Small builders keep asking us for a portable gasoline generator, and so do homeowners who lose power in storms. They want to wheel it out of a shed and run a saw, a well pump or the fridge and heating. Plan on 30,000 a year. It should give at least 5,000 W continuously, at 120 and 240 V, 60 Hz, through the sockets people already have plugs for: NEMA 5-20R (a double), L5-30R and L14-30R. I want at least 12 litres of fuel on board. These things sit for months, so it has to start by hand with no battery.

One person moves it, over gravel with nails in it. Keep it under 75 kg dry, and under 300 N to lift one end with the tank full. Two people should be able to pick it up by its ends and put it in a van. It has to pass a 750 mm door and store in a shelf bay 800 mm deep and 650 mm high. It will stand in the rain and get knocked about. If it falls over, fuel mustn't pour out. It must stop itself on low oil or carbon monoxide, and it mustn't throw sparks into dry grass.

Aim for a factory cost of about $450. We're a sheet-metal and welding firm with a small plastics shop. We don't build engines or wind copper. A tool change on our forming machines costs half a shift, so repeat tooling wherever you can.

The designer's answer:

**Power first**

5,000 W continuous wants some headroom, so I take a 6 kW winding set: 6,000 / 240 = 25 A. At about 80% efficiency, 5 kW of output needs 6.3 kW at the shaft, and a 322 cc engine rated at 7.5 kW covers that. Two poles at 3,600 rpm give 60 Hz directly. A four-pole machine at 1,800 rpm would run quieter, but the same engine at half speed gives roughly half its power, under 4 kW. An inverter would free the engine speed, but it adds electronics rated for the whole output, and the $450 aim rules that out. So I buy a brushed alternator with a simple regulator, and a complete engine with a tapered shaft and a bell for the stator.

An M10 bolt draws the rotor onto the taper. The rotor's far end runs in a 6204 bearing in a die-cast aluminium rear housing, with a 0.6 mm air gap. That saves a coupling and a second bearing.

**Fitting it through the door**

From starter face to alternator cover the unit is 554 mm long. Laid across the set, with a 25.4 mm tube at each end and wheels taking 69 mm outside each tube, it comes to 743 mm before any clearance. The door is 750. So the crankshaft runs lengthwise.

The tank goes on top. Its tap's outlet is 381 mm above ground and the carburettor inlet 297, so fuel falls 84 mm without a pump. A tank low beside the engine would need one. The muffler lies along one side and the outlet panel along the other, to keep hands and wiring away from the heat.

**The frame**

Two side loops joined by cross tubes would need a shaped, welded end at every cross tube. Instead I bend one hoop and use it twice. Each runs from mid-length along the base, up an end, across the top and back down. Two plain butt welds at the base close the loop. The tube is 25.4 x 1.5 mm S235, and every bend has a 65 mm radius. The handle uses the same tube size and radius, in S355, so the bender keeps its die.

Full of fuel and oil the set weighs about 76 kg. Two people lifting by the top bars put 373 N on each: 373 x 386 / 4 = 36 N·m over a section modulus of 636 mm³, or 57 MPa. A threefold jerk still stays below yield.

Stamped channels of 1.9 mm sheet cross between the uprights and carry the tank. Two more cross the base and carry the engine and alternator on four bought inclined rubber mounts. A rubber bump stop, 3.5 mm under the alternator, catches hard knocks before the mounts are overstretched.

**Moving it**

Two wheels stand at the alternator end, and a leg with rubber feet supports the other. The tyres are bought flat-free ones, 203 mm across, because of the nails. They sit on moulded polypropylene centres that turn on fixed 16 mm pins. The pins pass through lugs that straddle the frame tube, so the tube isn't drilled.

A fixed handle would make the set about 1,030 mm long, and the shelf is 800 deep. The handle therefore hangs down when idle and swings up 90° to a stop. Raised, the grip is 915 mm from the axle. The centre of mass is near mid-frame, about 250 mm from the axle, so lifting takes 76 x 9.81 x 250 / 915 = 204 N. I size the handle for 300 N. Just past its hinge reinforcement that gives 300 x 323 = 97 N·m, or 152 MPa in S355. The stop sits only 21 mm from the pivot and sees about 5 kN. A solid flat bar behind the sheet rail takes that twist to both uprights.

**Fuel above a hot engine**

The muffler's top is 65 mm below the tank floor, with a sheet shield between, so I keep the tank in steel. Two halves are drawn from 0.91 mm DC01 and seam welded. The lower half holds about 9 L, and the first 40 mm above the seam adds nearly 5 L: 13.75 L at the fill level.

The vent starts 10 mm above that level, behind a bought float valve that shuts when petrol lifts it. Its hose leads to the air cleaner, so the engine burns the vapour. With the set on its side, nothing presses the float onto its seat, and upside down the petrol floats it off: the vent needs a spring-loaded valve, unless the maker can show that this one shuts in both positions. The filler cap turns 68° to lock and squeezes a rubber seal.

If the set falls on its muffler side, most of the tank lies above the carburettor, whose float can't be trusted to hold petrol back in that position. Before release the fuel hose needs a valve that closes by itself when the set tips over; whether the 84 mm fall still feeds the engine through it at full load has to be tested.

**Starting and stopping**

A rope starter needs no battery. The rope pays off a 110 mm drum, and 600 mm of pull turns the crank about one and a half times. Two pawls swing out into a cup on the flywheel and are overrun when the engine fires. An oil alarm and a bought carbon monoxide module each ground the ignition. The module has a coin cell that can go flat in storage; before release its maker must say whether it still protects then. A 0.5 mm mesh cap on the tail pipe stops sparks.

**The panel**

The windings are two 120 V halves, each with a 25 A breaker, and a selector joins them in parallel or series. Switches, meter, breakers and sockets mount on one 1.52 mm steel plate, built up on the bench. It closes a moulded polypropylene box. Over the 460 mm between its bolts the plastic grows about 2 mm for 40 K, so the bolt holes are slots 3.6 mm longer than they are wide. Hinged lids fall shut over the sockets.

The double socket has a ground-fault trip, but the two 30 A sockets have only breakers, which won't save a builder holding a wet cord; NEC 590.6 asks for the trip there too. Before release both need a ground-fault interrupter ahead of them, which takes money and panel room, and its behaviour on a house with its own earthed neutral has to be worked out. The model doesn't yet have this interrupter, the fuel hose's tip-over valve or a spring-loaded vent valve.

**Making and building it**

Six sheet gauges cover all the stampings and drawn parts. At 30,000 a year, press and mould tools pay for themselves. Moulded plastic parts keep walls near 2.5 mm with draft, and the bent sheet keeps an inside radius of one thickness. The frame is welded in a jig and then powder coated. Engine, windings, regulator, mounts, tyres, switches, sockets and fasteners are bought. The die-cast housing, sintered pawls, cold-headed axle pins and moulded rubber parts have to come from outside shops.

The order of assembly:

1. Weld and coat the frame, tank and muffler.
2. Fit leg, mounts and bump stop.
3. Build engine and alternator into one unit and lower it onto the mounts.
4. Add starter, air cleaner, muffler and shield.
5. Lower the tank, with its rubber cushions, onto the rails.
6. Fit the panel's box, wire the plate and bolt it on.
7. Fit handle and wheels, then test under load.

**Check against the brief**

- 5,000 W at 120/240 V, 60 Hz: not shown yet. The ratings cover it, with 6.3 of 7.5 kW at the shaft and 5 of 6 kW in the windings, but both makers must confirm them for continuous running; then to be tested under load.
- Sockets: met, one of each kind asked for.
- Fuel, 12 L: met, 13.75 L.
- Hand start: the rope starter is there. The peak pull is to be tested; 20 N·m at the crank means about 350 N on the bare drum, so the engine should be ordered with an automatic decompressor.
- Under 75 kg dry: met, at an estimated 65 kg.
- Under 300 N to lift: met, about 204 N with a full tank. The grip starts only 459 mm above ground, so the user stoops and then tilts the set to walk.
- Lift by two people: the top bars hold, at 57 MPa. Each person carries 38 kg, and even dry it's more than the 23 kg of the NIOSH lifting equation. The lift into a van stays open: I have to ask the buyer whether a ramp or more hands will do, and it is to be tested.
- Nails: met, there is no air in the tyres. Rolling over gravel is to be tested.
- 750 mm door: met, 607 mm over the hub caps.
- Shelf bay 800 x 650 mm: met, 686 mm long with the handle down and 565 mm high.
- Rain and knocks: to be tested.
- Tipping over: not met until the fuel hose has its valve and the vent shuts in every position, and then to be tested.
- Low oil, carbon monoxide and sparks: devices fitted; to be tested.
- $450: not costed. The hoop used twice, the brushed alternator, the gravity feed and the complete bought engine serve it.
- Few tool changes: served by one size of bent tube and one bend radius for frame and handle, and by six gauges. The small vent tube needs a bending die of its own.

Some weak spots remain to be settled. With a full tank, the vent float stays open only on slopes up to about 5° by estimate; beyond that the tank relies on the valve's reliefs, whose vacuum setting has to be checked against the fuel's small head. The muffler's support is a thin leaf that bends each time the exhaust heats, so it needs a fatigue test. Cooling air is tightest between the fins at the head, and I'll measure temperatures there first.

design.py (build123d, millimetres) builds the pieces and their assembly, and ends with product, the parts list, where each made piece names the folder of its shop programs. Its other words: bodies: what moves as one, the first standing still; joins: how the copies of a body hold; joints: a tree, each at 0 in the pose drawn; stops: copies that meet at the end of a range; loops: pins that close a linkage; couples: gears, screws, belts and cables; rolls: how it runs on the floor; springs: their two ends; cables: drawn only; order: each copy with the way it comes from, and how far; show: about six seconds of the product at work; along: threaded on before the wire is fixed; yearly: how many are made in a year; spec: the ratings, loads, sizes and flows of such a product. Part 1 of 4:

FILE: design.py
"""Portable gasoline generator, 6,000 W, 120/240 V: engine and alternator on rubber mounts in a wheeled tube frame."""
import math
from functools import cache

from build123d import *


# Frame
TUBE, TUBE_WALL, BEND_R = 25.4, 1.5, 65
FRAME_X, FRAME_Y, LEAN = 290, 222, 10
BASE_Z, KINK_Z, TOP_Z = 73, 387, 552
THIN, LIGHT, MEDIUM, HEAVY, THICK, STOUT = 0.91, 1.21, 1.52, 1.9, 3.04, 4.76  # sheet gauges
RAIL_Z, RAIL_H, RAIL_TOP, RAIL_LIP = 480, 49, 47, 18
RAIL_BAR = (7.938, 38.1)
BACK_RAIL_Z, BACK_RAIL = 458, (44.45, 12.7)
CROSS_Z, CROSS_W, CROSS_H = 77, 52, 20
FRONT_X, REAR_X = -140, 184
BRACKET_X, BRACKET_BACK, BRACKET_TIP = 279, -128, 221.5

# Leg, wheels and handle
LEG_Y, LEG_L, LEG_W, LEG_BOLT, FOOT_PITCH = -19, 217, 44, 122, 155
FOOT, FOOT_H, FOOT_WEB, FOOT_SLEEVE = 40, 16, 6, 5
WHEEL_X, WHEEL_R, WHEEL_W, RIM_R, SPOKES, SPOKE, TREADS = 248, 101.5, 52, 68, 6, 17, 36
AXLE, AXLE_L, AXLE_HOLE, AXLE_CLIP, HUB_L = 16, 98, 3.7, 7.5, 53
CAP_R = 22
CAP_SEAT, CAP_HOOK, HUB_BORE, HUB_RIBS, TYRE_STRETCH = 19.5, 16, 16.5, 18, 1.5
LUG_W, LUG_GAP, LUG_BACK, LUG_REACH = 32, 25.6, 20, 28
PIVOT_X, PIVOT_Z, HINGE_BOLT, HINGE_H, CHEEK_GAP, CHEEK_NOSE, HANDLE_SWING = -313.5, 458.5, 31, 50, 33.2, 23, 90
KNUCKLE_GAP, KNUCKLE_R, KNUCKLE_L, STOP_R, STOP_W = 25.6, 16, 30, 21, 19.05
PIVOT_SLEEVE, PIVOT_HOLE, TAIL, BUFFER = (11.112, 1.4), 11.5, 12.5, (12, 6)
HANDLE_KNEE_Z, HANDLE_SLANT, GRIP_Z, GRIP_Y, GRIP_L, GRIP_D, GRIP_BORE, GRIP_BEADS = 274, 56, 105, -74, 112, 33, 24.2, 7

# Tank
TANK_Z, TANK_Y, TANK_L, TANK_W, TANK_H, TANK_DEPTH = 491, 24, 476, 280, 57, 73
TANK_FLANGE, TANK_BOLTS, TANK_RIM, TANK_LEAN, CROWN_R = (530, 376), (506, 344), 6, 19, 4200
FILLER_X, FILLER_FLOOR, NECK_SEAT, GAUGE_X, GAUGE_FLOOR = -121, 42, 46, 140, 52
NECK, NECK_H, NECK_FLANGE, NECK_BORE, FILLER_HOLE, NOTCH_R, NOTCH = 72, 18.5, 84, 49, 44, 29, 74  # bayonet neck
CAP_TURN, CAP_LAND, CAP_RAMP, CAP_STOP, CAP_SCREWS, LOCK_H, BEAD, BEAD_R = 68, 17, 4, 6, [(-13, 0), (13, 0)], 9, 1.2, 30.6
FUEL_CAP_D, FUEL_CAP_H, FUEL_CAP_LOBES, SEAL, CAP_SEAL, SQUEEZE = 96, 21, 12, 2, 3, 0.2
VALVE_AT, VALVE_NUT, VALVE_LEVER_Z, VALVE_BARB_Z = (-210, -62), (22, 13), -27, -37  # a short tap, 15 and more clear of the rocking engine
VALVE_HOLE, VALVE_BORE, SPIGOT_L, VALVE_SEAL = 14, 9, 10.5, 1.5
GAUGE_HOLE, GAUGE_SCREWS, GAUGE_H, GAUGE_RING, GAUGE_GROOVE, TANK_EARTH = 30, [(0, -28), (0, 28)], 7, (34, 2.5), 1.9, (200, -164)
FLOAT_AT, FLOAT_SEAT, FLOAT_LIFT, ORIFICE = (37, 0), 50, 2.5, 1.5  # under the middle rib, 10 above the level of 13.75 L
VENT_AT, VENT, VENT_WALL, VENT_BEND, VENT_DROP, VENT_RUN = (37, -16), 7.938, 0.8, 16, 20, 90
CUSHION_NECK, CUSHION_BORE, CUSHION_TOP, CUSHION_SLEEVE, HOSE = 16, 8.7, 4.5, 15, 11

# Panel, in the plane of its back, heights from PANEL_Z
PANEL_Y, PANEL_Z, WALL, FACEPLATE = -195.5, 410, 2.5, MEDIUM
BEZEL, LEDGE, OPENING = (268, 85, 0), (238, 63, 32), (218, 49, 47)  # half length, top, lift of the lower edge
WAVE = ((-208, -49), (15, -82), (167, -104))
BEZEL_H, RECESS_SLOPE, PANEL_BOX, HOOD_BACK, LIP_BACK, LIP_TOP, LIP_H = 25, 38, 58, 89, 70, 89, 12
PANEL_BOLTS = [(-230, 53), (-230, -8), (230, 53), (230, -61)]
PANEL_SCREWS = [(0, 56), (0, -37)]
SWITCH_AT, SELECTOR_AT, USB_AT, METER_AT, GROUND_AT = (-197, 24), (-88, 31), (-121.5, 31), (-40, 30), (-6.5, -14)
LAMPS_AT = [(-151.5, 40), (-151.5, 6)]
BREAKERS_AT = [(2.5, 28), (21.5, 28), (102, 18.5), (102, -16)]
DUPLEX_AT, LOCKING_AT = (60, 2), [(139, 2), (196, 2)]
DUPLEX_SCREWS, LOCKING_SCREWS, PANEL_FLOAT = [(0, 41.65), (0, -41.65)], [(-17, 18), (17, -18)], 3.6
DUPLEX_FACE, DUPLEX_BODY, DUPLEX_STRAP, DUPLEX_PITCH = (33, 66.5), (43, 68), (18, 91), 38.9  # NEMA WD 6
SWITCH, SELECTOR, USB, METER = (22, 30), (19, 26), (20, 19), (50, 24)  # where they pass the plate
SELECTOR_BODY, SELECTOR_DEPTH, SELECTOR_PITCH = (39, 32), 22, (12.5, 17)
BARS_AT, BARS_H, BARS_PITCH, BARS_WAYS, BARS_SCREWS = (1, -2), 8, (10, 16), 7, [(-25, 0), (25, 0)]  # line and neutral bars
SWITCH_DEPTH, BODY_DEPTH, TAB_PITCH = 17, 32, 7.5
DUPLEX_COVER, LOCKING_COVER, COVER_PIN = (46, 78), (48, 50), (3.5, 5)
SOCKET_FACE, LID_SWING = 8, 120
OUTLETS = [(DUPLEX_AT, DUPLEX_COVER, DUPLEX_SCREWS), *[(at, LOCKING_COVER, LOCKING_SCREWS) for at in LOCKING_AT]]
POWER_HOLE, SIGNAL_HOLE, FRAME_EARTH = (150, -25), (-50, -2), (-145, 400)
SENSOR_AT, SENSOR_SCREWS = (-151, 404), [(17, 15), (-17, -21)]

# Engine
AXIS_Y, AXIS_Z, SOLE_Z, FOOT_TOP_Z = -75, 238, 105, 125
ENGINE_FEET, ALTERNATOR_FEET, MOUNT_STUD = (-89, 107), (-89, 89), 28
SHROUD_X, SHROUD_H, SHROUD_R, SHROUD_AT, SHROUD_EYE, BULGE_AT, BULGE_R = -160, 78, 123, (3, -6), 156, (112, 52), 36
SHROUD_BOLTS = [(92, 106), (66, -127), (-50, 120), (-159, 102), (-118, -72)]
SNOUT_L, SNOUT_H, SNOUT_R, SNOUT_SLOPE, DUCT_TOP, DUCT_LOW, DUCT_CORNER = 172, 50, 45, 30, 84, 66, 26  # along and across the cylinder's axis
DUCT_ROOT, DUCT_END, DUCT_LAP, DUCT_L, FIRST_FIN, FIN, FIN_PITCH = 80, 186, 8, 154, 117, 3, 9
VALVE_COVER, COVER_FLANGE, COVER_BOLTS, PLUG_ROOM = (92, 78, 18), 4, (92, 86), 30
CYLINDER_X, CYLINDER_TILT, HEAD_TOP, PORT_Y, PORT_Z = -71, 18, 244, 208, 65
FUEL_INLET, GOVERNOR_AT, ALARM_AT, ENGINE_EARTH, PLUG_TILT = (36, -6, 42), (-195, 81, 131), (-125, 5, 104), (40, 0, 106), 16
INTAKE_STUDS, EXHAUST_STUDS, THROTTLE_AT, CHOKE_AT, EXHAUST_X, NOSE_X = 22, 28, 25, 49, -12, -216

# Recoil starter, along its axis from the shroud's face
STARTER_X = SHROUD_X - SHROUD_H
STARTER_H, STARTER_R, STARTER_FACE_R, STARTER_FLANGE, STARTER_PCD, STARTER_VENTS = 47, 100, 85, (107, 3), 197, 36
GUIDE_AT, GUIDE_HOLE, ROPE, GRIP_BAR, GRIP_NOSE = (-73, 67), 7, 4.5, 31, 10.5
REEL_Z, REEL_R, DRUM_R, REEL_H, REEL_PAD, SPRING_PIN, POST, PULL = 21, 76, 55, 11.5, 1.5, 48, 13, 1200
PAWL_AT, PAWL_L, PAWL_W, PAWL_T, PAWL_TIP, PAWL_POST, PAWL_PIN, PAWL_SWING, DRAG_Z, WAVE_H = 19, 21, 7, 6, 39, 8, 12, 30, 13, 0.6
CUP_R, CUP_H, CUP_BORE, CUP_NOTCH, CUP_NOTCH_H, CUP_PEGS, CUP_TURN = 33, 41, 16.6, 22, 9, 21, -21
ROPE_Z, POST_END = REEL_Z + REEL_H / 2, DRAG_Z - LIGHT - WAVE_H

# Air cleaner, along -x from its back
AIR_X, AIR_Z, AIR_W, AIR_H, AIR_BOX, AIR_LID, AIR_SEAM, AIR_SCREW, AIR_CLIPS = -228, 261, 110, 192, 33, 50, 22, -85, 40
FOAM_Z, FOAM, FOAM_Y, FOAM_SEAT, AIR_BARBS, BARB_L = 21, 12, 6.5, (94, 162), [(36, 64), (16, 76)], 14
INTAKE_GAP, AIR_STAY_SCREW, AIR_STAY_W = 0.75 * SEAL, (24, -82.5), 18

# Muffler
MUFFLER_X, MUFFLER_L, MUFFLER_W, MUFFLER_H, MUFFLER_RIM, PIPE, FLANGE_T, GASKET = 70, 198, 100, 190, 10, 28.575, STOUT, 0.5
SHIELD_GAP, SHIELD_BOLTS, SHIELD_TOP_BOLTS = 12, [(-75, 0), (75, 0), (0, -35)], (-75, 75)
STAY_BOLTS, STAY_FOOT, STAY_SLOT = (-14, 10), 20, 6.4

# Alternator
STATOR_X, STATOR_L, STATOR_R, STATOR_BORE, AIR_GAP, SPIGOT = 88, 84, 95, 55, 0.6, 4
HOUSING_X, HOUSING_L, HOUSING_R, HOUSING_WALL, COVER_L = 168, 64, 98.5, 4, 37
TIE_R, TIE_ANGLE, TIE_L, LUG_L, STAY_R, STAY_ANGLE = 105, -14, 130, 32, 110, 45
BEARING, BEARING_Z, BEARING_SEAT = (20, 47, 14), 45, 15.5  # 6204, free to float in its seat
COVER_SCREWS, REGULATOR_SCREWS, BRUSH_SCREW, EARTH_SCREW = [(-46, 0), (46, 0)], [(-42, -62), (42, -62)], (26, 42), (-26, 42)
BRUSH_PEG, TERMINALS_X, TERMINAL_PITCH, TERMINAL_SCREW, HARNESS_ANGLE, HARNESS, GROMMET_D, GROMMET_Z = (38, 42), -75, 12, 31, 122, 12, 16, 11
RIB_R, RIB_SPREAD, LEAD_IN = 85, 6.5, 0.8
BUMP_Z, BUMP_D, BUMP_H, BUMP_GAP = 100, 33, 29, 3.5

PITCH = {5: 0.8, 6: 1, 8: 1.25, 10: 1.5, 16: 1.5}
FLANGED = {5: (8, 5.4, 11.8), 6: (10, 6.6, 14.2), 8: (13, 8.1, 17.9), 10: (15, 9.2, 21.8), 16: (24, 14.4, 34.5)}  # DIN 6921: flats, height, flange
GLANDS = {25: (30, 30, 17, 9), 16: (19, 23, 10, 7)}  # flats, height, bore, length of thread
GLAND_NUTS = {25: (32, 6), 16: (22, 5)}  # flats, height
UP, DOWN = (Align.CENTER, Align.CENTER, Align.MIN), (Align.CENTER, Align.CENTER, Align.MAX)


def tan(angle):
    return math.tan(math.radians(angle))


def polar(r, angle):
    return r * math.cos(math.radians(angle)), r * math.sin(math.radians(angle))


def upright_y(z):
    return FRAME_Y - (z - KINK_Z) * tan(LEAN)


def rod(d, a, b, d2=None):
    """A cylinder from a to b, or a cone that ends at d2."""
    way = Vector(b) - Vector(a)
    plane = Plane(a, z_dir=way)
    return Solid.make_cone(d / 2, d2 / 2, way.length, plane) if d2 else Solid.make_cylinder(d / 2, way.length, plane)


def block(x0, x1, y0, y1, z0, z1):
    return Solid.make_box(x1 - x0, y1 - y0, z1 - z0, Plane((x0, y0, z0)))


def outline(*points):
    """A face through the points (u, v), or (u, v, radius) where the corner is rounded."""
    with BuildSketch() as sketch:
        Polygon(*[p[:2] for p in points], align=None)
        for u, v, r in (p for p in points if len(p) == 3):
            fillet(sketch.vertices().sort_by_distance((u, v, 0))[0], r)
    return sketch.sketch


def turned(*points):
    """A solid of revolution about z through the points (r, z)."""
    with BuildPart() as part:
        with BuildSketch(Plane.XZ):
            add(outline(*points))
        revolve(axis=Axis.Z)
    return part.part


def drafted(shape, z0, z1, taper):
    """The shape from z0 to z1, narrowing toward z1."""
    with BuildPart() as part:
        with BuildSketch():
            add(shape)
        extrude(amount=abs(z1 - z0), taper=taper)
        if z1 < z0:
            mirror(about=Plane.XY, mode=Mode.REPLACE)
    return Pos(Z=z0) * part.part


def pad(w, h, r, z0, z1, taper=0):
    with BuildSketch() as sketch:
        RectangleRounded(w, h, r)
    return drafted(sketch.sketch, z0, z1, taper)


def bent_tube(path, d=TUBE, wall=TUBE_WALL, radius=BEND_R):
    with BuildPart() as part:
        with BuildLine() as line:
            FilletPolyline(*path, radius=radius)
        with BuildSketch(Plane(line.line @ 0, z_dir=line.line % 0)):
            Circle(d / 2)
            Circle(d / 2 - wall, mode=Mode.SUBTRACT)
        sweep()
    return part.part


def folded(path, t, width):
    """Sheet along y whose middle follows the path (x, z); the inside radius is one thickness."""
    with BuildPart() as part:
        with BuildLine(Plane.XZ) as line:
            FilletPolyline(*path, radius=1.5 * t)
        with BuildSketch(Plane(line.line @ 0, x_dir=(0, 1, 0), z_dir=line.line % 0)):
            Rectangle(width, t)
        sweep()
    return part.part


def sector(r, start, end):
    with BuildSketch() as sketch:
        with BuildLine():
            CenterArc((0, 0), r, start, end - start)
            Polyline(polar(r, end), (0, 0), polar(r, start))
        make_face()
    return sketch.sketch


def sleeve(d, bore, length):
    with BuildPart() as part:
        Cylinder(d / 2, length, align=UP)
        Hole(bore / 2)
    return part.part


def blend(builder, tool, radius, mode=Mode.ADD):
    """Adds, cuts or intersects the tool, and rounds the seam."""
    skins = builder.part.shell(), tool.shell()
    add(tool, mode=mode)
    fillet([e for e in builder.edges() if all(s.distance_to(e @ 0.5) < 0.01 for s in skins)], radius)


# ---------------------------------------------------------------- Frame

HOOP_SIDE = [(-FRAME_X, FRAME_Y, BASE_Z), (0, FRAME_Y, BASE_Z), (0, FRAME_Y, KINK_Z), (0, upright_y(TOP_Z), TOP_Z)]
HOOP = HOOP_SIDE + [(x, -y, z) for x, y, z in reversed(HOOP_SIDE)]
END_RAIL = [(RAIL_TOP, -HEAVY / 2), (HEAVY / 2, -HEAVY / 2), (HEAVY / 2, HEAVY / 2 - RAIL_H), (RAIL_LIP, HEAVY / 2 - RAIL_H)]
BACK_RAIL_L, RAIL_BAR_Z = 2 * FRAME_X - TUBE, RAIL_Z - RAIL_H / 2
RAIL_BAR_L, RAIL_BAR_HOLES = 2 * upright_y(RAIL_BAR_Z) - TUBE / polar(1, LEAN)[0], [(y, PIVOT_Z - RAIL_BAR_Z) for y in (-HINGE_BOLT, HINGE_BOLT)]
MOUNTS = [(x, AXIS_Y + y, math.copysign(1, y)) for x, feet in ((FRONT_X, ENGINE_FEET), (REAR_X, ALTERNATOR_FEET)) for y in feet]


def channel(width, depth, t):
    """The middle line of an inverted U whose outer roof is z = 0."""
    x = (width - t) / 2
    return [(-x, -depth), (-x, -t / 2), (x, -t / 2), (x, -depth)]


def bracket_path(side):
    y = PANEL_Y + HEAVY / 2
    return [(side * (BRACKET_TIP - BRACKET_X), 0), (0, 0), (0, y - BRACKET_BACK)]


CROSS_MEMBER = channel(CROSS_W, CROSS_H, HEAVY)
WHEEL_LUG = [(x, z + LUG_BACK) for x, z in channel(LUG_GAP + 2 * THICK, LUG_BACK + LUG_REACH, THICK)]


def make_hoop():
    return bent_tube(HOOP)


def make_end_rail():
    r = TUBE / 2 / polar(1, LEAN)[0]
    top, web, bottom = (upright_y(RAIL_Z + z) - r for z in (-1, -6, 2 * HEAVY - RAIL_H))
    end = [(bottom, -RAIL_H), (bottom, 2 * HEAVY - RAIL_H), (web, -6), (top, -2 * HEAVY), (top, 0)]  # follows the leaning upright
    with BuildPart() as rail:
        add(folded(END_RAIL, HEAVY, 2 * FRAME_Y))
        with BuildSketch(Plane.YZ):
            Polygon(*end, *[(-y, z) for y, z in reversed(end)], align=None)
        extrude(amount=RAIL_TOP, mode=Mode.INTERSECT)
        for z in (-HEAVY, -RAIL_H):  # the flanges reach round the uprights
            y = upright_y(RAIL_Z + z + HEAVY)
            with BuildSketch(Plane.XY.offset(z)):
                add(outline((5, 0), (RAIL_LIP, 0), (RAIL_LIP, y - 7), (5, y - 7)))
                with Locations((0, y)):
                    Circle(r, mode=Mode.SUBTRACT)
                mirror(about=Plane.XZ)
            extrude(amount=HEAVY)
        with Locations((FRAME_X - TANK_BOLTS[0] / 2, 0, 0)), GridLocations(1, TANK_BOLTS[1], 1, 2):
            Hole(3.5, 2 * HEAVY)
        with Locations(Plane.YZ), Locations((0, PIVOT_Z - RAIL_Z)), GridLocations(2 * HINGE_BOLT, 1, 2, 1):
            Hole(4.5)
    return rail.part


def make_rail_bar():
    """Lies behind the end rail, and carries the handle's twist from the hinge bolts to both uprights."""
    t, h = RAIL_BAR
    end = [(RAIL_BAR_L / 2 - z * tan(LEAN), z) for z in (-h / 2, h / 2)]
    with BuildPart() as bar:
        with BuildSketch(Plane.YZ):
            Polygon(*end, *[(-y, z) for y, z in reversed(end)], align=None)
        extrude(amount=t / 2, both=True)
        with Locations(Plane.YZ), Locations(*RAIL_BAR_HOLES):
            Hole(4)
    return bar.part


def make_back_rail():
    h, w = BACK_RAIL
    with BuildPart() as rail:
        with BuildSketch(Plane.YZ):
            RectangleRounded(w, h, 2 * TUBE_WALL)
            offset(amount=-TUBE_WALL, mode=Mode.SUBTRACT)
        extrude(amount=BACK_RAIL_L / 2, both=True)
    return rail.part


def make_cross_member():
    studs = {y + side * MOUNT_STUD for _, y, side in MOUNTS}
    with BuildPart() as member:
        add(folded(CROSS_MEMBER, HEAVY, 2 * FRAME_Y - TUBE))
        with Locations(*[(0, y) for y in (*studs, LEG_Y - LEG_BOLT, LEG_Y + LEG_BOLT)]):
            Hole(4.5)
        with Locations((0, AXIS_Y)):
            Hole(5.5)
    return member.part


def make_wheel_lug():
    with BuildPart() as lug:
        add(folded(WHEEL_LUG, THICK, LUG_W))
        fillet(lug.edges().filter_by(Axis.X).group_by(Axis.Z)[0], 4)
        with Locations(Plane.YZ):
            Hole(AXLE / 2 + 0.2)
    return lug.part


def make_panel_bracket(side):
    """side is -1 at the engine end, where it also carries the gas sensor; the other has the frame's earth; y is the height from PANEL_Z."""
    bolts = [(x - side * BRACKET_X, y) for x, y in PANEL_BOLTS if x * side > 0]
    low, step, top = -39 if side < 0 else -75, RAIL_Z - RAIL_H - PANEL_Z, RAIL_Z - HEAVY - PANEL_Z
    with BuildPart() as bracket:
        add(folded(bracket_path(side), HEAVY, 200))
        with BuildSketch():
            add(outline((-60, low), (60, low), (60, top), (9, top), (9, step, 2), (-9, step, 2), (-9, top), (-60, top)))
        extrude(amount=80, both=True, mode=Mode.INTERSECT)
        with Locations(*bolts):
            Hole(3.5)
        y, z = SENSOR_AT if side < 0 else FRAME_EARTH
        with Locations(Location((0, z - PANEL_Z, PANEL_Y + HEAVY / 2 - y), (0, 90, 0))):
            Hole(14 if side < 0 else 2.75)
            if side < 0:
                with Locations(*SENSOR_SCREWS):
                    Hole(1.9)
    return bracket.part


# ---------------------------------------------------------------- Leg, wheels and handle

LEG_TOP = CROSS_Z - HEAVY - FOOT_H
LEG_SIDE = [(LEG_BOLT + 15, LEG_TOP - THICK / 2), ((LEG_L - THICK) / 2, LEG_TOP - THICK / 2), ((LEG_L - THICK) / 2, THICK / 2)]
LEG = [(-x, z) for x, z in LEG_SIDE] + LEG_SIDE[::-1]
HANDLE = [(0, 0, TAIL), (0, 0, HANDLE_KNEE_Z - PIVOT_Z), (0, (HANDLE_KNEE_Z - GRIP_Z) * tan(HANDLE_SLANT), GRIP_Z - PIVOT_Z), (0, GRIP_Y, GRIP_Z - PIVOT_Z)]
KNUCKLE = [(x, z + STOP_R + THICK / 2) for x, z in channel(KNUCKLE_GAP + 2 * THICK, STOP_R + THICK / 2 + KNUCKLE_R + 1, THICK)]
HINGE_BACK, HINGE_TOP = -FRAME_X - STOUT - PIVOT_X, STOP_R + STOUT / 2  # from the pivot
AXLE_PIN = [(0, -AXLE_L), (AXLE / 2 - 1, -AXLE_L), (AXLE / 2, 1.5 - AXLE_L), (AXLE / 2, 0), (12, 0), (12, 3), (11, 4), (0, 4)]
HUB_FACE = WHEEL_W / 2 - 8  # the axle's head bears here
CAP_Z = WHEEL_W / 2 - 1
CAP_CATCH = HUB_FACE - WALL - 0.1 - CAP_Z


def make_leg():
    with BuildPart() as leg:
        add(folded(LEG, THICK, LEG_W))
        with GridLocations(2 * LEG_BOLT, 1, 2, 1):
            Hole(4.5)
        with GridLocations(FOOT_PITCH, 1, 2, 1):
            Hole(3.3)
    return leg.part


def make_foot():
    with BuildPart() as foot:
        add(pad(FOOT, FOOT, 1.5, FOOT_H, 0, 1.5))
        add(rod(22, (0, 0, 0), (0, 0, FOOT_H - FOOT_WEB), 21), mode=Mode.SUBTRACT)
        Hole(4.3)
    return foot.part


def rim_teeth():
    """Stand round the rim and keep the stretched tyre from turning or walking off."""
    with BuildSketch() as teeth:
        with PolarLocations(RIM_R + 1, 2 * SPOKES):
            Rectangle(6, 16)
    return extrude(teeth.sketch, WALL / 2, both=True).solids()

def make_wheel_centre():
    """Parted at z = 0, the middle of the tyre; the twin spokes face +z."""
    half, back, bore = WHEEL_W / 2 - 2, HUB_FACE - HUB_L, HUB_BORE / 2
    with BuildSketch() as groove:
        Circle(RIM_R - 2.2)
        Circle(CAP_R - 0.4, mode=Mode.SUBTRACT)
        Rectangle(RIM_R, SPOKE - 4.8, align=(Align.MIN, Align.CENTER), mode=Mode.INTERSECT)
        fillet(groove.vertices(), 1.5)
    with BuildPart() as wheel:
        with BuildSketch():
            with PolarLocations(RIM_R / 2, SPOKES):
                Rectangle(RIM_R, SPOKE)
            Circle(RIM_R - 1.5, mode=Mode.INTERSECT)
            Circle(CAP_R - 1, mode=Mode.SUBTRACT)
        extrude(amount=half - 2, taper=0.6)
        with PolarLocations(0, SPOKES):
            add(drafted(groove.sketch, half - 2, WALL, 0.6), mode=Mode.SUBTRACT)
        add(turned((RIM_R - 2.2, -half), (RIM_R - 0.3, -half), (RIM_R, -1.5), (RIM_R, 1.5), (RIM_R - 0.3, half), (RIM_R - 2.2, half),
                   (RIM_R - 2.6, WALL, 0.8), (RIM_R - 12, WALL), (RIM_R - 12, 0), (RIM_R - 2.6, 0, 0.8)))  # rim
        add(rim_teeth())
        add(turned((bore, back), (11, back), (11.6, HUB_FACE - WALL, 0.8), (CAP_SEAT - 0.3, HUB_FACE - WALL, 0.8), (CAP_SEAT + 0.1, -HUB_RIBS), (CAP_R - 0.2, -HUB_RIBS),
                   (CAP_R, 0), (CAP_R - 0.3, CAP_Z), (CAP_SEAT, CAP_Z), (CAP_SEAT - 0.3, HUB_FACE, 0.8), (bore, HUB_FACE)))  # hub
        with PolarLocations(15.5, SPOKES, 180 / SPOKES):
            add(pad(11, 2.2, 0.5, HUB_FACE - 1, -HUB_RIBS, 0.6))  # ribs from the bore to the spokes
        with GridLocations(2 * CAP_HOOK - 3, 1, 2, 1):
            Box(3.2, 7, 2 * HUB_FACE, mode=Mode.SUBTRACT)  # windows for the cap's hooks
    return wheel.part


def make_hub_cap():
    with BuildPart() as cap:
        add(turned((0, 0), (CAP_R, 0), (CAP_R - 0.1, WALL, 1), (0, WALL)))
        with BuildSketch(Plane.XZ):  # two hooks
            Polygon((CAP_HOOK - 1.7, 0), (CAP_HOOK - 1.5, CAP_CATCH - 3), (CAP_HOOK - 0.4, CAP_CATCH - 3), (CAP_HOOK + 0.7, CAP_CATCH - 0.5),
                    (CAP_HOOK + 0.7, CAP_CATCH), (CAP_HOOK, CAP_CATCH), (CAP_HOOK, 0), align=None)
            mirror(about=Plane.YZ)
        extrude(amount=3.2, both=True)
    return cap.part


def make_tyre():
    half, root = WHEEL_W / 2, WHEEL_R - 2
    side = [(RIM_R - TYRE_STRETCH, half - 2), (RIM_R + 10, half), (root - 2, half - 1), (root, half - 2.5)]
    with BuildPart() as tread:
        with BuildSketch(Plane.YZ.offset(root - 1)):
            Polygon((0, -9), (4, -4.5), (4, 4.5), (0, 9), (-4, 4.5), (-4, -4.5), align=None)
        with BuildSketch(Plane(Rot(Z=180 / TREADS) * Plane.YZ.offset(root - 1).location)):
            Polygon((-2.5, 3), (2.5, 3), (7, 10), (7, half - 3), (2.5, half - 3), (2.5, 14), (0, 11), (-2.5, 14), (-2.5, half - 3), (-7, half - 3), (-7, 10), align=None)
            mirror(about=Plane.XZ)
        extrude(amount=3)
    with BuildPart() as tyre:
        add(turned(*side, *[(r, -z) for r, z in reversed(side)]))
        add(rim_teeth(), mode=Mode.SUBTRACT)  # the teeth press these pockets into a plain groove
        with PolarLocations(0, TREADS):
            add(tread.part)
    return tyre.part


def make_axle_pin():
    with BuildPart() as pin:
        add(turned(*AXLE_PIN))
        with Locations(Location((0, 0, AXLE_CLIP - AXLE_L), (0, 90, 0))):
            Hole(AXLE_HOLE / 2)
    return pin.part


def make_axle_clip():
    """The straight leg lies in the pin's cross hole, the other grips the pin."""
    grip, loop, bend, y = (AXLE + 3.2) / 2, 7.7, 6.4, 10.2
    x = math.sqrt((grip + bend) ** 2 - y ** 2)
    back = -x - math.sqrt((bend + loop) ** 2 - (y - loop) ** 2)
    f, g = loop / (loop + bend), grip / (grip + bend)
    with BuildPart() as clip:
        with BuildLine() as line:
            Line((22, 0), (back, 0))
            arc = TangentArc((back, 0), (back + f * (-x - back), loop + f * (y - loop)), tangent=(-1, 0))
            for end in ((-g * x, g * y), (g * x, g * y), (x + 0.77 * bend, y - 0.64 * bend)):
                arc = TangentArc(arc @ 1, end, tangent=arc % 1)
        with BuildSketch(Plane((22, 0, 0), z_dir=(-1, 0, 0))):
            Circle(1.6)
        sweep(path=line.line)
    return clip.part


def make_handle():
    with BuildPart() as handle:
        add(bent_tube(HANDLE))
        add(rod(PIVOT_HOLE, (0, -TUBE, 0), (0, TUBE, 0)), mode=Mode.SUBTRACT)
    return handle.part


def make_handle_plug():
    r = TUBE / 2 - TUBE_WALL + 0.35
    return turned((0, -6), (r - 1, -6), (r, -4.5), (r, 0), (12, 0), (11, 1), (0, 1))  # keeps rain out of the tube


def make_knuckle():
    """As it lies with the handle raised: the end of its web butts against the stop."""
    with BuildPart() as knuckle:
        add(folded(KNUCKLE, THICK, 100))
        with BuildSketch(Plane.YZ):
            add(outline((-KNUCKLE_L, -KNUCKLE_R, 3), (HINGE_BACK - STOP_W, -KNUCKLE_R), (HINGE_BACK - STOP_W, 30), (-KNUCKLE_L, 30)))
            Circle(KNUCKLE_R)
            Circle(PIVOT_HOLE / 2, mode=Mode.SUBTRACT)
        extrude(amount=TUBE, both=True, mode=Mode.INTERSECT)
    return knuckle.part


def make_pivot_sleeve():
    """The pivot bolt clamps it between the cheeks, and the handle turns on it."""
    d, wall = PIVOT_SLEEVE
    return sleeve(d, d - 2 * wall, CHEEK_GAP)


def make_handle_grip():
    r, step = GRIP_D / 2, GRIP_L / GRIP_BEADS
    with BuildPart() as grip:
        with BuildSketch(Plane.XZ):
            with BuildLine():
                for k in range(GRIP_BEADS):
                    SagittaArc((r - 1.2, k * step), (r - 1.2, (k + 1) * step), -1.4)
                Polyline((r - 1.2, GRIP_L), (GRIP_BORE / 2, GRIP_L), (GRIP_BORE / 2, 0), (0, 0), (0, -3), (r - 2.2, -3), (r - 1.2, -2), (r - 1.2, 0))
            make_face()
        revolve(axis=Axis.Z)
    return grip.part


def make_hinge_plate():
    with BuildPart() as plate:
        with Locations((0, HINGE_TOP - HINGE_H / 2)):
            add(pad(2 * HINGE_BOLT + 24, HINGE_H, 3, 0, STOUT))
        with GridLocations(2 * HINGE_BOLT, 1, 2, 1):
            Hole(4.5)
    return plate.part


def make_hinge_cheek():
    low = HINGE_TOP - HINGE_H
    with BuildPart() as cheek:
        with BuildSketch():
            add(outline((HINGE_BACK, low), (HINGE_BACK, HINGE_TOP), (-CHEEK_NOSE, HINGE_TOP, CHEEK_NOSE), (-CHEEK_NOSE, low, CHEEK_NOSE)))
            Circle(4.2, mode=Mode.SUBTRACT)
            with Locations((HINGE_BACK, -11)):
                Rectangle(17, 5, mode=Mode.SUBTRACT)
        extrude(amount=THICK)
    return cheek.part


def make_handle_stop():
    return Box(STOP_W, CHEEK_GAP, STOUT)


# ---------------------------------------------------------------- Tank: z = 0 is the seam

def hump(corners, crown, radius, inset):
    """The crowned body of tank and hood, inset from its skin."""
    with BuildPart() as body:
        with BuildSketch(Plane.XY.offset(-4)):
            Polygon(*corners, align=None)
            offset(amount=4 * tan(TANK_LEAN) - inset / polar(1, TANK_LEAN)[0], kind=Kind.INTERSECTION)
        extrude(amount=90, taper=TANK_LEAN)
        fillet([e for e in body.edges() if e.bounding_box().size.Z > 50], radius - inset)
        blend(body, crown * Pos(Z=-CROWN_R) * Rot(90, 0, -90) * rod(2 * (CROWN_R - inset), (0, 0, -300), (0, 0, 300)), 12 - inset, Mode.INTERSECT)
    return body.part


def dent(shape, floor, inset):
    """What a recess with walls at 45 degrees takes away; shape is its floor."""
    with BuildSketch() as mouth:
        add(shape)
        offset(amount=TANK_H + 1 - floor + math.sqrt(2) * inset)
    tool = drafted(mouth.sketch, TANK_H + 1, floor - inset, 45)
    return tool.fillet(4 + inset, tool.faces().sort_by(Axis.Z)[0].edges())


@cache
def tank_top_form(inset):
    x, y = TANK_L / 2, TANK_W / 2
    filler = outline((-300, -74, 20), (FILLER_X + 74, -74, 73), (FILLER_X + 74, 74, 73), (-300, 74, 20))
    groove = outline((-5, 170, 7), (-5, -96, 26), (80, -96, 26), (80, 170, 7), (64, 170, 7), (64, -80, 16), (11, -80, 16), (11, 170, 7))
    gauge = outline(*[(GAUGE_X + u, v, 8) for u, v in ((-39, -66), (43, -66), (43, 66), (-39, 66))])
    with BuildPart() as form:
        add(hump([(-x, -y), (x, -y), (x, y), (-x, y)], Pos(Z=TANK_H), 30, inset))
        for shape, floor in ((filler, FILLER_FLOOR), (groove, TANK_H - 8), (gauge, GAUGE_FLOOR)):
            blend(form, dent(shape, floor, inset), 3.5 - inset, Mode.SUBTRACT)
        seat = turned((0, FILLER_FLOOR - 1), (53 - 0.414 * inset, FILLER_FLOOR - 1), (48 - 0.414 * inset, NECK_SEAT, 3.5 - inset), (0, NECK_SEAT))
        blend(form, Pos(FILLER_X, 0, -inset) * seat, 2.5 + inset)
        rim = Pos(Y=-TANK_Y) * pad(TANK_FLANGE[0] - 2 * inset, TANK_FLANGE[1] - 2 * inset, 14 - inset, -TANK_RIM, THIN - inset)
        blend(form, rim.fillet(3 - inset, rim.faces().sort_by(Axis.Z)[-1].edges()), 3 + inset)
    return form.part


@cache
def tank_bottom_form(inset):
    with BuildPart() as form:
        add(pad(TANK_L - 6 - 2 * inset, TANK_W - 6 - 2 * inset, 45 - inset, 2, inset - TANK_DEPTH, 2))
        fillet(form.faces().sort_by(Axis.Z)[0].edges(), 12 - inset)
        blend(form, block(-330, 330, -260, 220, inset - THIN, 5), 4 + inset)
    return form.part


TANK_HOLES = [(x * TANK_BOLTS[0] / 2, y * TANK_BOLTS[1] / 2 - TANK_Y) for x in (-1, 1) for y in (-1, 1)]
GAUGE_NUTS = [(GAUGE_X + x, y) for x, y in GAUGE_SCREWS]


def make_tank_top():
    with BuildPart() as top:
        add(tank_top_form(0))
        add(tank_top_form(THIN), mode=Mode.SUBTRACT)
        for d, places in ((CUSHION_NECK, TANK_HOLES), (FILLER_HOLE, [(FILLER_X, 0)]), (GAUGE_HOLE, [(GAUGE_X, 0)]), (5.5, [*GAUGE_NUTS, TANK_EARTH])):
            with Locations(*places):
                Hole(d / 2)
    return top.part


def make_tank_bottom():
    with BuildPart() as bottom:
        add(tank_bottom_form(0))
        add(tank_bottom_form(THIN), mode=Mode.SUBTRACT)
        with Locations((0, -TANK_Y)):
            add(pad(TANK_FLANGE[0] - 6, TANK_FLANGE[1] - 6, 11, -100, 1), mode=Mode.INTERSECT)
        for d, places in ((CUSHION_NECK, TANK_HOLES), (VALVE_HOLE + 0.1, [VALVE_AT]), (VENT + 0.05, [VENT_AT]), (5.5, [TANK_EARTH])):
            with Locations(*places):
                Hole(d / 2)
    return bottom.part


def neck_form(inset):
    r, top = NECK / 2 - inset, NECK_H - inset
    return turned((0, -5), (NECK, -5), (NECK, LIGHT - inset), (r, LIGHT - inset, 2.5 + inset), (r, top, 3.7 - inset), (0, top))


def neck_mouth():
    with BuildSketch() as mouth:
        Circle(NECK_BORE / 2)
        with PolarLocations(0, 2):
            add(sector(NOTCH_R, 0, NOTCH))
    return mouth.sketch


def make_neck():
    """The cap's lugs pass two notches and draw down under the lip."""
    with BuildPart() as neck:
        add(neck_form(0))
        add(neck_form(LIGHT), mode=Mode.SUBTRACT)
        Cylinder(NECK_FLANGE / 2, NECK_H, align=UP, mode=Mode.INTERSECT)
        with BuildSketch():
            add(neck_mouth())
        extrude(amount=NECK_H, mode=Mode.SUBTRACT)
    return neck.part


CAP_LOW, CAP_PARTING = WALL - FUEL_CAP_H, -10
CAP_LIFT = CAP_SEAL * (1 - SQUEEZE) + BEAD  # of the cap's roof over the neck
LOCK_FLOOR = WALL - LOCK_H


def make_fuel_cap():
    """z = 0 is the inside of the roof, where a bead presses the seal."""
    skirt, low = NECK / 2 + 1.2, CAP_LOW
    with BuildPart() as cap:
        with BuildSketch(Plane.XY.offset(CAP_PARTING)):
            Circle(FUEL_CAP_D / 2)
            with PolarLocations(FUEL_CAP_D / 2 + 12, FUEL_CAP_LOBES, 180 / FUEL_CAP_LOBES):
                Circle(14.5, mode=Mode.SUBTRACT)
        extrude(amount=WALL - CAP_PARTING, taper=1)
        add(turned((0, low), (60, low), (60, -5), (NECK / 2 + 3, WALL), (0, WALL)), mode=Mode.INTERSECT)
        add(turned((0, CAP_PARTING), (43.2, CAP_PARTING), (43, -1.8, 1.5), (skirt, 0), (0, 0)), mode=Mode.SUBTRACT)
        add(turned((skirt + 0.2, low), (skirt + 1.9, low), (skirt + 2.1, 0), (skirt, 0)))
        add(turned((BEAD_R - 0.7, 0), (BEAD_R - 0.5, -BEAD), (BEAD_R + 0.5, -BEAD), (BEAD_R + 0.7, 0)))
        with Locations(*CAP_SCREWS):
            add(rod(7.2, (0, 0, 0), (0, 0, LOCK_FLOOR), 7))  # bosses of the lock
            add(rod(2.4, (0, 0, 0), (0, 0, LOCK_FLOOR)), mode=Mode.SUBTRACT)
    return cap.part


def make_cap_lock():
    """As it lies in the shut cap: each lug has a ramp, a flat land under the neck's lip, and a stop."""
    hub, land = NECK_BORE / 2 - 0.3, -CAP_LIFT - LIGHT
    with BuildPart() as lug:
        add(drafted(sector(NOTCH_R - 0.5, 4 - CAP_TURN, CAP_STOP - 1), -LOCK_H, land, 0.6))
        with Locations(Location((0, 0, land), (0, 0, -CAP_LAND)) * Rot(X=CAP_RAMP)):
            Box(100, 100, 10, align=UP, mode=Mode.SUBTRACT)
        add(drafted(sector(NOTCH_R - 0.6, 0, CAP_STOP), -LOCK_H, -CAP_LIFT - 0.2, 0.6))
    with BuildPart() as lock:
        add(rod(2 * hub, (0, 0, -LOCK_H), (0, 0, -0.3), 2 * hub - 0.2))
        with PolarLocations(0, 2):
            add(lug.part)
        add(turned((0, LOCK_FLOOR), (hub - 2.5, LOCK_FLOOR, 1), (hub - 2.3, 0), (0, 0)), mode=Mode.SUBTRACT)
        Hole(3)  # drain
        with Locations(*CAP_SCREWS):
            Hole(1.6)
    return lock.part


VENT_PATH = [(0, 0, FLOAT_SEAT), (0, 0, -TANK_DEPTH - VENT_DROP), (-VENT_RUN, 0, -TANK_DEPTH - VENT_DROP)]


def make_vent_tube():
    return bent_tube(VENT_PATH, VENT, VENT_WALL, VENT_BEND)


def make_vent_valve():
    """z = 0 is the seat; vapour enters by the windows and passes the orifice to the socket of the vent tube."""
    y = VENT_AT[1] - FLOAT_AT[1]
    with BuildPart() as valve:
        add([rod(19, (0, 0, -13), (0, 0, 5)), rod(11, (0, y, -10), (0, y, 5)), block(-3, 3, y, 0, 0, 5)])
        add([rod(17, (0, 0, -12), (0, 0, 0)), rod(4, (0, 0, -13), (0, 0, -12)), rod(3, (-10, 0, -2), (10, 0, -2)), rod(ORIFICE, (0, 0, 0), (0, 0, 2.5)),
             rod(3, (0, 1.5, 2.8), (0, y, 2.8)), rod(5, (0, y, 0), (0, y, 4.5)), rod(VENT + 0.05, (0, y, -10), (0, y, 0))], mode=Mode.SUBTRACT)
    return valve.part


def make_vent_float():
    """Hollow; rising petrol, or its weight when the set is turned over, puts its point in the orifice."""
    tip = ORIFICE / 2 - FLOAT_LIFT
    return turned((0, -12), (8.3, -12), (8.3, tip - 2), (2, tip - 2), (0, tip))


def make_cap_seal():
    return sleeve(NECK - 4, NECK_BORE - 0.6, CAP_SEAL)


def make_strainer():
    r = FILLER_HOLE / 2
    with BuildPart() as strainer:
        add(turned((0, -55), (r - 4.5, -55), (r - 0.5, 0), (r + 2, 0), (r + 2, 1.5), (r - 2, 1.5), (r - 6, -53.5), (0, -53.5)))
        with PolarLocations(r - 4, 6), Locations((0, 0, -32)):
            Box(12, 12, 34, mode=Mode.SUBTRACT)  # the mesh is left out
    return strainer.part


def make_gauge():
    bore, cord = GAUGE_RING
    with BuildPart() as gauge:
        add(pad(72, 124, 6, 0, 2, 30))
        add(pad(48, 90, 8, 2, GAUGE_H, 35))
        add(turned((0, 0), (GAUGE_HOLE / 2 - 0.3, 0), (14, -6), (2, -6), (2, -95), (12, -95), (12, -115), (0, -115)))  # plug, stem and float
        add(sleeve(bore + 2.7 * cord, bore, GAUGE_GROOVE), mode=Mode.SUBTRACT)  # groove of the O-ring
        with Locations((0, 0, GAUGE_H)), Locations(*GAUGE_SCREWS):
            CounterSinkHole(2.75, 5.6, counter_sink_angle=90)
    return gauge.part


def make_hose_clamp():
    with BuildPart() as clamp:
        add([sleeve(HOSE + 1.6, HOSE, 7), block(HOSE / 2, HOSE / 2 + 4, -1.5, 1.5, 1, 6)])
    return clamp.part


def make_cushion():
    under = TANK_Z - THIN - RAIL_Z
    over, top = under + 2 * THIN, under + 2 * THIN + CUSHION_TOP
    return turned((CUSHION_BORE / 2, 0), (10, 0), (10, under), (CUSHION_NECK / 2, under), (CUSHION_NECK / 2, over), (10, over), (10, top, 1), (CUSHION_BORE / 2, top))


VALVE_TOP = -SPIGOT_L - VALVE_SEAL * (1 - SQUEEZE)  # z = 0 is the underside of the tank
VALVE_NUT_Z = VALVE_TOP - 4


def make_valve_spigot():
    """Ends flush with the tank's floor, so that the tank drains."""
    bore, pilot = VALVE_BORE / 2, VALVE_HOLE / 2
    return turned((bore, THIN), (pilot, THIN), (pilot, 0), (10, 0), (10, -1.5), (8, -1.5), (8, -SPIGOT_L), (bore, -SPIGOT_L))


def make_valve_nut():
    """Draws the tap's collar up against the seal, whichever way the tap points."""
    with BuildPart() as nut:
        add(make_plain_nut(11.2, *VALVE_NUT))
        add(rod(16, (0, 0, 2), (0, 0, VALVE_NUT[1])), mode=Mode.SUBTRACT)
    return nut.part


def make_valve_body():
    z, barb, collar = VALVE_LEVER_Z, VALVE_BARB_Z, VALVE_TOP - 2
    with BuildPart() as valve:
        add(turned((0, VALVE_TOP), (7, VALVE_TOP), (7, collar), (5.5, collar), (5.5, -18), (8, -20), (8, -32), (15, -32, 2), (15, -43, 2), (12, -43), (11, -48),
                   (6, -48), (6, -51), (0, -51)))  # with the sediment bowl
        add([rod(20, (-15, 0, z), (10, 0, z)), rod(8, (0, 0, barb), (0, 30, barb))])
        for y in (-11, 11):  # the screws of the face plate
            add([rod(7, (-15, y, z + 5), (-5, y, z + 5)), rod(4.5, (-16.5, y, z + 5), (-15, y, z + 5))])
        add([rod(7, (0, 0, VALVE_TOP), (0, 0, barb - 4)), rod(5.5, (0, 0, barb), (0, 30, barb)), rod(12.1, (-15, 0, z), (6, 0, z))], mode=Mode.SUBTRACT)
    return valve.part


def make_valve_lever():
    z = VALVE_LEVER_Z
    with BuildPart() as lever:
        add([rod(12, (-16, 0, z), (5.9, 0, z)), rod(17, (-19, 0, z), (-15.2, 0, z))])
        with Locations(Location((-18, 0, z - 7), (0, -90, 0))):
            add(pad(22, 5, 2, 0, 9))
        Hole(2.8)
    return lever.part


# ---------------------------------------------------------------- Panel: z = 0 is its back, y is up

def panel_outline(half, top, lift, r, inset=0):
    half, top = half - inset, top - inset
    start, middle, end = [(x, y + lift + inset) for x, y in WAVE]
    with BuildSketch() as sketch:
        with BuildLine():
            Polyline(end, (half, end[1]), (half, top), (-half, top), (-half, start[1]), start)
            TangentArc(start, middle, tangent=(1, 0))
            TangentArc(end, middle, tangent=(-1, 0))
        make_face()
        corners = [v for v in sketch.vertices() if abs(v.X) > half - 0.1]
        fillet([v for v in corners if v.Y > 40], min(r, 8 - min(inset, 5)))
        fillet([v for v in sketch.vertices() if abs(v.X) > half - 0.1 and v.Y < 10], r)
    return sketch.sketch


def panel_prism(size, r, z0, inset0, z1, inset1):
    with BuildPart() as prism:
        for z, inset in ((z0, inset0), (z1, inset1)):
            with BuildSketch(Plane.XY.offset(z)):
                add(panel_outline(*size, r - inset, inset))
        loft(ruled=True)
    return prism.part


@cache
def panel_form(inset):
    """Bezel and hood as one solid, inset from the skin."""
    kink, seat = KINK_Z - PANEL_Z, TANK_Z + 3 - PANEL_Z
    with BuildPart() as bezel:
        add(panel_prism(BEZEL, 24, 0, inset, BEZEL_H + 1, inset + 1))
        side = outline((-120, -5), (100, -5), (100, BEZEL_H - inset - (100 - kink) * tan(LEAN - 1)), (kink, BEZEL_H - inset, 60), (-120, BEZEL_H - inset))
        blend(bezel, Plane.YZ * drafted(side, -300, 300, 0), 4 - inset, Mode.INTERSECT)
        add(panel_prism(LEDGE, 6, WALL - 2 * inset, inset * 0.29, 30, -(30 - WALL) * tan(RECESS_SLOPE) - 1.27 * inset), mode=Mode.SUBTRACT)
    with BuildPart() as hood:
        with Locations(Location((0, seat, 0), (-90, 0, 0))):
            add(hump([(-240, -5), (240, -5), (243, 150), (-243, 150)], Location((0, HOOD_BACK, TANK_H - 3), (9, 0, 0)), 16, inset))
        add(block(-300, 300, 0, 200, -HOOD_BACK, 20), mode=Mode.INTERSECT)
        add(block(-300, 300, 0, LIP_TOP, -HOOD_BACK, -LIP_BACK), mode=Mode.SUBTRACT)
        for z, half, top in ((0, BEZEL[0], BEZEL[1]), (-LIP_BACK, BEZEL[0] + 4, LIP_TOP)):
            with BuildSketch(Plane.XY.offset(z)):
                add(outline((inset - half, top - LIP_H), (half - inset, top - LIP_H), (half - inset, top - inset, 8 - inset), (inset - half, top - inset, 8 - inset)))
        loft(ruled=True)
    with BuildPart() as form:
        add([bezel.part, hood.part])
    return form.part


def panel_box(inset):
    return panel_prism(OPENING, 8, inset, inset - WALL, inset - PANEL_BOX, inset - WALL + 1.5)

HOOD_HOLE, BARS_HOLES = 23, [(BARS_AT[0] + x, BARS_AT[1] + y) for x, y in BARS_SCREWS]
HOOD_HOLES = [(x * TANK_BOLTS[0] / 2, PANEL_Y + TANK_BOLTS[1] / 2) for x in (-1, 1)]


def make_panel_housing():
    with BuildPart() as housing:
        add(panel_form(0))
        add(panel_form(WALL), mode=Mode.SUBTRACT)
        add(panel_box(0))
        add([rod(10, (x, y, 1), (x, y, -12), 9.4) for x, y in PANEL_SCREWS])
        add(panel_box(WALL), mode=Mode.SUBTRACT)
        add([rod(4, (x, y, WALL), (x, y, -12), 3.8) for x, y in PANEL_SCREWS], mode=Mode.SUBTRACT)
        add([rod(HOOD_HOLE, (x, LIP_TOP - LIP_H, z), (x, 100, z)) for x, z in HOOD_HOLES], mode=Mode.SUBTRACT)
        for d, places in ((25.2, [POWER_HOLE]), (16.2, [SIGNAL_HOLE]), (4, BARS_HOLES)):
            with Locations(*places):
                Hole(d / 2)
        with BuildSketch(), Locations(*PANEL_BOLTS):
            SlotCenterToCenter(PANEL_FLOAT, 9.2)  # for the welded frame's scatter and the plastic's growth
        extrude(amount=WALL, mode=Mode.SUBTRACT)
    return housing.part


def make_faceplate():
    with BuildPart() as plate:
        with BuildSketch():
            add(panel_outline(*LEDGE, 5.5, 0.5))
            for at, (w, h) in ((SWITCH_AT, SWITCH), (SELECTOR_AT, SELECTOR), (USB_AT, USB), (METER_AT, METER), (DUPLEX_AT, DUPLEX_FACE)):
                with Locations(at):
                    RectangleRounded(w + 0.2, h + 0.4, 0.4, mode=Mode.SUBTRACT)
            with Locations(*PANEL_BOLTS):
                SlotCenterToCenter(PANEL_FLOAT, 6.6, mode=Mode.SUBTRACT)
            for d, places in ((5.5, PANEL_SCREWS + [GROUND_AT]), (12.3, LAMPS_AT), (8.3, BREAKERS_AT), (40.5, LOCKING_AT),
                              (3.4, [(x + u, y + v) for (x, y), _, screws in OUTLETS for u, v in screws])):
                with Locations(*places):
                    Circle(d / 2, mode=Mode.SUBTRACT)
        extrude(amount=FACEPLATE)
    return plate.part


def snap_in(body, rim, depth):
    """A part that snaps into the faceplate, with two push-on tabs; z = 0 is the plate's front."""
    w, h = body
    with BuildPart() as part:
        add(pad(*rim, 1.5, 0, 2, 15))
        add(pad(w, h, 0.6, 0, -depth))
        with BuildSketch(Plane.YZ):
            Polygon((h / 2, -FACEPLATE), (h / 2 + 0.7, -FACEPLATE - 0.2), (h / 2, -9), align=None)
            mirror(about=Plane.YZ)
        extrude(amount=w / 5, both=True)
        with Locations((0, 0, -depth)), GridLocations(1, TAB_PITCH, 1, 2):
            Box(6.3, 0.8, 8, align=DOWN)
    return part.part


def screw_terminals(pitch, ways, rows):
    """M4 screws for ring lugs on z = 0, each between barriers."""
    x, y = pitch
    with BuildPart() as terminals:
        with GridLocations(x, y, ways, rows):
            Cylinder(3.8, 3, align=UP)
        with GridLocations(x, 1, ways + 1, 1):
            Box(1, rows * y - 2, 9, align=UP)
        with GridLocations(1, y, 1, rows - 1):
            Box(ways * x, 3, 9, align=UP)
    return terminals.part


def rocker_well(opening):
    w, h = opening
    return [block(1 - w / 2, w / 2 - 1, 1 - h / 2, h / 2 - 1, -7, 3), rod(1.6, (0.4 - w / 2, 0, 1), (w / 2 - 0.4, 0, 1))]


def make_switch():
    with BuildPart() as switch:
        add(snap_in(SWITCH, (25, 32), SWITCH_DEPTH))
        add(rocker_well(SWITCH), mode=Mode.SUBTRACT)
    return switch.part


SELECTOR_WELL = (SELECTOR[0] - 5, SELECTOR[1] - 3)


def make_selector():
    """Its frame snaps through the plate from behind; each row of screws is one pole."""
    w, h = SELECTOR
    with BuildPart() as selector:
        add([pad(w, h, 0.6, -FACEPLATE, 2), pad(*SELECTOR_BODY, 1, -FACEPLATE, -SELECTOR_DEPTH)])
        with BuildSketch(Plane.YZ):
            Polygon((h / 2, 0), (h / 2 + 0.7, 0), (h / 2, 2), align=None)
            mirror(about=Plane.YZ)
        extrude(amount=w / 5, both=True)
        add(rocker_well(SELECTOR_WELL), mode=Mode.SUBTRACT)
        with Locations(Location((0, 0, -SELECTOR_DEPTH), (180, 0, 0))):
            add(screw_terminals(SELECTOR_PITCH, 3, 2))
    return selector.part


def make_bars():
    """Two brass bars in one body: line above, neutral below."""
    with BuildPart() as bars:
        add(pad(BARS_WAYS * BARS_PITCH[0] + 3, 2 * BARS_PITCH[1] - 1, 1, 0, BARS_H))
        with Locations((0, 0, BARS_H)):
            add(screw_terminals(BARS_PITCH, BARS_WAYS, 2))
        add([rod(2.8, (x, y, 0), (x, y, BARS_H - 0.4)) for x, y in BARS_SCREWS], mode=Mode.SUBTRACT)
    return bars.part


def make_rocker(body):
    w, r = body[0] - 2.4, body[1] / 2 - 1.3
    with BuildPart() as rocker:
        with BuildSketch(Plane.YZ.shift_origin((0, 0, 1))):
            Circle(r)
            Polygon((-r, -3), (r, -3), (r, 1), (r / 2, 6), (0, 3), (-r, 1.2), align=None, mode=Mode.INTERSECT)
        extrude(amount=w / 2, both=True)
        add(rod(1.5, (-w / 2 - 0.7, 0, 1), (w / 2 + 0.7, 0, 1)))
    return rocker.part


def make_usb_outlet():
    with BuildPart() as usb:
        add(snap_in(USB, (24, 23), BODY_DEPTH))
        with Locations((0, 4.5)):
            add(pad(13.1, 5.7, 0.5, -9, 2), mode=Mode.SUBTRACT)  # USB type A
        with Locations((0, -5)):
            add(pad(8.4, 2.6, 1.2, -5, 2), mode=Mode.SUBTRACT)  # USB type C
        with Locations((0, 0, 2)), GridLocations(1, 10, 1, 2):
            add(pad(18, 8.5, 1, 0, -1), mode=Mode.SUBTRACT)
    return usb.part


def make_meter():
    with BuildPart() as meter:
        add(snap_in(METER, (57, 29), BODY_DEPTH))
        add(pad(33, 13, 1, 2, 1), mode=Mode.SUBTRACT)
        add(rod(3, (14, -10, 2), (14, -10, 3)))
    return meter.part


def make_lamp(dome):
    with BuildPart() as lamp:
        add(turned((0, -SWITCH_DEPTH), (6, -SWITCH_DEPTH), (6, -6), (6.6, -FACEPLATE - 0.2), (6, -FACEPLATE), (6, 0), (7.5, 0), (7.5, 0.6), (4, dome), (0, dome)))
        with Locations((0, 0, -SWITCH_DEPTH)), GridLocations(1, TAB_PITCH, 1, 2):
            Box(2.8, 0.5, 8, align=DOWN)
    return lamp.part


def make_breaker():
    with BuildPart() as breaker:
        add(pad(14, 30, 1, -FACEPLATE, -BODY_DEPTH))
        add([rod(8, (0, 0, -FACEPLATE), (0, 0, 4)), rod(6, (0, 0, 4), (0, 0, 10))])
        with Locations((0, 0, -BODY_DEPTH)), GridLocations(1, 2 * TAB_PITCH, 1, 2):
            Box(6.3, 0.8, 8, align=DOWN)
    return breaker.part


def outlet_frame(cover, screws):
    w, h = cover
    y, z = h / 2 + COVER_PIN[0], COVER_PIN[1]
    with BuildPart() as frame:
        add(pad(w, h, 9, 0, 3))
        with Locations((0, y - 1.5)), GridLocations(26, 1, 2, 1):
            Box(3, 8, 7.5, align=UP)
        add([rod(2.1, (side * 11, y, z), (side * 15, y, z)) for side in (-1, 1)], mode=Mode.SUBTRACT)
        with Locations(*screws):
            Cylinder(3, 7.5, align=UP)
            Cylinder(1.2, 7, align=UP, mode=Mode.SUBTRACT)
    return frame.part


def make_duplex_cover():
    with BuildPart() as cover:
        add(outlet_frame(DUPLEX_COVER, DUPLEX_SCREWS))
        add(pad(DUPLEX_FACE[0] + 0.6, DUPLEX_FACE[1] + 0.6, 0.6, 0, 3), mode=Mode.SUBTRACT)
    return cover.part
